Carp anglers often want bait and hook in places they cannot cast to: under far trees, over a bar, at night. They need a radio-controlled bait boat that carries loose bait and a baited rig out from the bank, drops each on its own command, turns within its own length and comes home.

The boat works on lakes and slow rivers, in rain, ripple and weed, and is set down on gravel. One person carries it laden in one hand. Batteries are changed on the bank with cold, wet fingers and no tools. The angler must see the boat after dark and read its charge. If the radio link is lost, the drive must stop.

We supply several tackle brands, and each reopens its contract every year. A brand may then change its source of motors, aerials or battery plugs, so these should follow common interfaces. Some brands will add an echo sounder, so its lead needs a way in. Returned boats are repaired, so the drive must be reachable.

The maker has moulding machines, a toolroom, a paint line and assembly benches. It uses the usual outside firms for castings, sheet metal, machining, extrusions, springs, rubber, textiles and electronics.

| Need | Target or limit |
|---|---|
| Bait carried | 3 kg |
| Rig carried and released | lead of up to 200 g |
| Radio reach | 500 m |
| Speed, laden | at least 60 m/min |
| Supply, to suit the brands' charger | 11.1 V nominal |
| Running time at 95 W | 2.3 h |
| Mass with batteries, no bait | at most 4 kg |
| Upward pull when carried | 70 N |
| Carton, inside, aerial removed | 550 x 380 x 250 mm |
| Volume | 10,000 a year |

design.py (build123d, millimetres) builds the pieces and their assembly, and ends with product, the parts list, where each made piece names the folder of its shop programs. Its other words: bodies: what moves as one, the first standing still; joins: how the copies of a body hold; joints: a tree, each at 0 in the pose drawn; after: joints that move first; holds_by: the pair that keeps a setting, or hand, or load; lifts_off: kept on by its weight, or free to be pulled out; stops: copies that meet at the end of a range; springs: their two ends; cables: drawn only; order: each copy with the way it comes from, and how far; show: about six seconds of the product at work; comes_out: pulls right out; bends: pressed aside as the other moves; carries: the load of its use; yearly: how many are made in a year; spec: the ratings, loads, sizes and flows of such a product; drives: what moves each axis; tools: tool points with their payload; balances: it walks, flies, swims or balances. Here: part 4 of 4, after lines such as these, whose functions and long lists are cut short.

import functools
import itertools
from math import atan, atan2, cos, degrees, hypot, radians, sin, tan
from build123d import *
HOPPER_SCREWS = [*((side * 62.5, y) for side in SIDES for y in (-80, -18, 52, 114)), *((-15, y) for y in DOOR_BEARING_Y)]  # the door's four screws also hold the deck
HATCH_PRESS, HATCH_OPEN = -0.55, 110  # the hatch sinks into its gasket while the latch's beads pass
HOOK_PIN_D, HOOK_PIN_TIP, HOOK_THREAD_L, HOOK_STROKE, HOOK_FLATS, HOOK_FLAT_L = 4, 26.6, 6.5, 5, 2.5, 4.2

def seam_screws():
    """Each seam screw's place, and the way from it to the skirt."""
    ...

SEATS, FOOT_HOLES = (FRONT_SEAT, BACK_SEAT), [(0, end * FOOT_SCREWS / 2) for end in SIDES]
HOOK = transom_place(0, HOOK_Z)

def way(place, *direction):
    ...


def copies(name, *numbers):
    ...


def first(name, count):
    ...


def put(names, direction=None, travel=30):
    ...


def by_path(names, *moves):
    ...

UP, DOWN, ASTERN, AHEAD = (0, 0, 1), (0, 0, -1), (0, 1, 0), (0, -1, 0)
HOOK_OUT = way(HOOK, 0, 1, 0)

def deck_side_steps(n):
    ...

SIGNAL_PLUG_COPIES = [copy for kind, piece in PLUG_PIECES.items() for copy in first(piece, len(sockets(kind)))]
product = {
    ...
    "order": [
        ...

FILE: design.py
        {"group": "deck", "steps": [
            put("Deck-1"),
            *[put(copies("Handle insert", 2 * n - 1, 2 * n), seat.z_dir, 15) for n, seat in enumerate(SEATS, 1)],
            *deck_side_steps(1),
            *deck_side_steps(2),
            put(first("Tail lens", 4), HOOK_OUT, 25),
            by_path(first("Tail LED", 4), HOOK_OUT * -14, (0, 0, -120)),
            put("Gauge lens-1", DOWN, 145),
            put("Gauge board-1", DOWN, 135),
            put(first("Gauge screw", 2), DOWN, 140),
            put("Sonar plug-1", UP, 20),
            put("Drain bung-1", HOOK_OUT, 25),
            put("Main switch-1", UP, 35),
            put("Switch nut-1", DOWN, 140),
            put("Antenna socket-1", DOWN, 145),
            put("Antenna nut-1", UP, 15),
            {"group": "handle", "steps": [put("Handle strap-1"), put(first("Strap doubler", 2), DOWN, 10), put("Handle grip-1", UP)]},
            put("@handle", UP, 50),
            *[step for n, seat in enumerate(SEATS, 1) for step in (put(f"Handle foot-{n}", seat.z_dir, 15), put(copies("Handle screw", 2 * n - 1, 2 * n), seat.z_dir, 20))],
            {"group": "solenoid", "steps": [
                put("Solenoid plunger-1"),
                {"group": "link", "steps": [put("Hook link-1"), put("Link insert-1", HOOK_OUT, 10)]},
                put("@link", HOOK_OUT, 12), put("Link pin-1", way(HOOK, 0, 0, 1), 15), put("Hook spring-1", -HOOK_OUT, 40), put("Solenoid frame-1", -HOOK_OUT, 28),
                {"group": "bracket", "steps": [put("Solenoid bracket-1"), put(first("Hook nut", 2), -HOOK_OUT, 5)]},
                put("@bracket", HOOK_OUT, 65), put(first("Solenoid screw", 2), way(HOOK, 0, 0, 1), 10)]},
            put("@solenoid", DOWN, 135),
            put("Pin seal-1", HOOK_OUT, 20),
            {"group": "hood", "steps": [put("Hook housing-1"), put(first("Screw seal", 2), -HOOK_OUT, 5)]},
            put("@hood", HOOK_OUT, 30),
            put(first("Hook screw", 2), HOOK_OUT, 40),
            put("Hook pin-1", HOOK_OUT, 40),
            by_path("Hook tab-1", way(HOOK, 0, 0, -13), HOOK_OUT * 20),
            {"group": "box", "steps": [
                put("Board tray-1"),
                {"group": "board", "steps": [put("Main board-1"), put([*first("Power plug", 4), *SIGNAL_PLUG_COPIES, "Radio module-1"], DOWN, 10)]},
                put("@board", DOWN, 20), put(first("Board screw", 4), DOWN, 30)]},
            # The deck lies on its back, and its own leads are plugged in the open before the lid goes on
            put("@box", DOWN, 110),
            put("Board lid-1", DOWN, 100),
            put(first("Housing screw", 4), DOWN, 110),
        ]},
        put("@deck", UP, 110),
        put(first("Seam screw", len(seam_screws())), DOWN, 150),
        put(first("Hopper screw", len(HOPPER_SCREWS)), DOWN, 140),
        {"group": "door", "steps": [put("Hopper door-1"), put("Magnet cup-1", UP, 25), put("Cup screw-1", DOWN, 15), put("Door magnet-1", UP, 15),
                                    put("Door rod-1", AHEAD, 260), put("Door bearing-1", AHEAD, 12), put("Door bearing-2", ASTERN, 12)]},
        put("@door", DOWN, 130),
        put(first("Door screw", 4), DOWN, 135),
        put(first("Guard", 2), DOWN, 60),
        put(first("Guard screw", 8), DOWN, 70),
        put("Antenna-1", UP, 15),
    ],
    "show": [
        {"light": True, "seconds": 0.5},
        {"move": {"port propeller": 1440, "starboard propeller": 1440}, "seconds": 2, "steady": True},
        {"move": {"door": 90}, "seconds": 0.7},
        {"move": {"hook release": HOOK_STROKE}, "seconds": 0.4},
        {"move": {"hook release": 0, "port propeller": 2160, "starboard propeller": 720}, "seconds": 1},
        {"move": {"door": 0, "port hatch": HATCH_PRESS, "starboard hatch": HATCH_PRESS}, "seconds": 0.6},
        {"move": {"port latch": 60, "starboard latch": 60}, "seconds": 0.4},
        {"move": {"port hatch": 100, "starboard hatch": 100}, "seconds": 1},
    ],
    "spec": {"size": [330, 510, None], "grams": 4100, "volts": 11.1, "watts": 95, "run_hours": 2.3,
             "loads": [{"on": "Handle grip-1", "newtons": 70, "way": list(UP)}]},
}
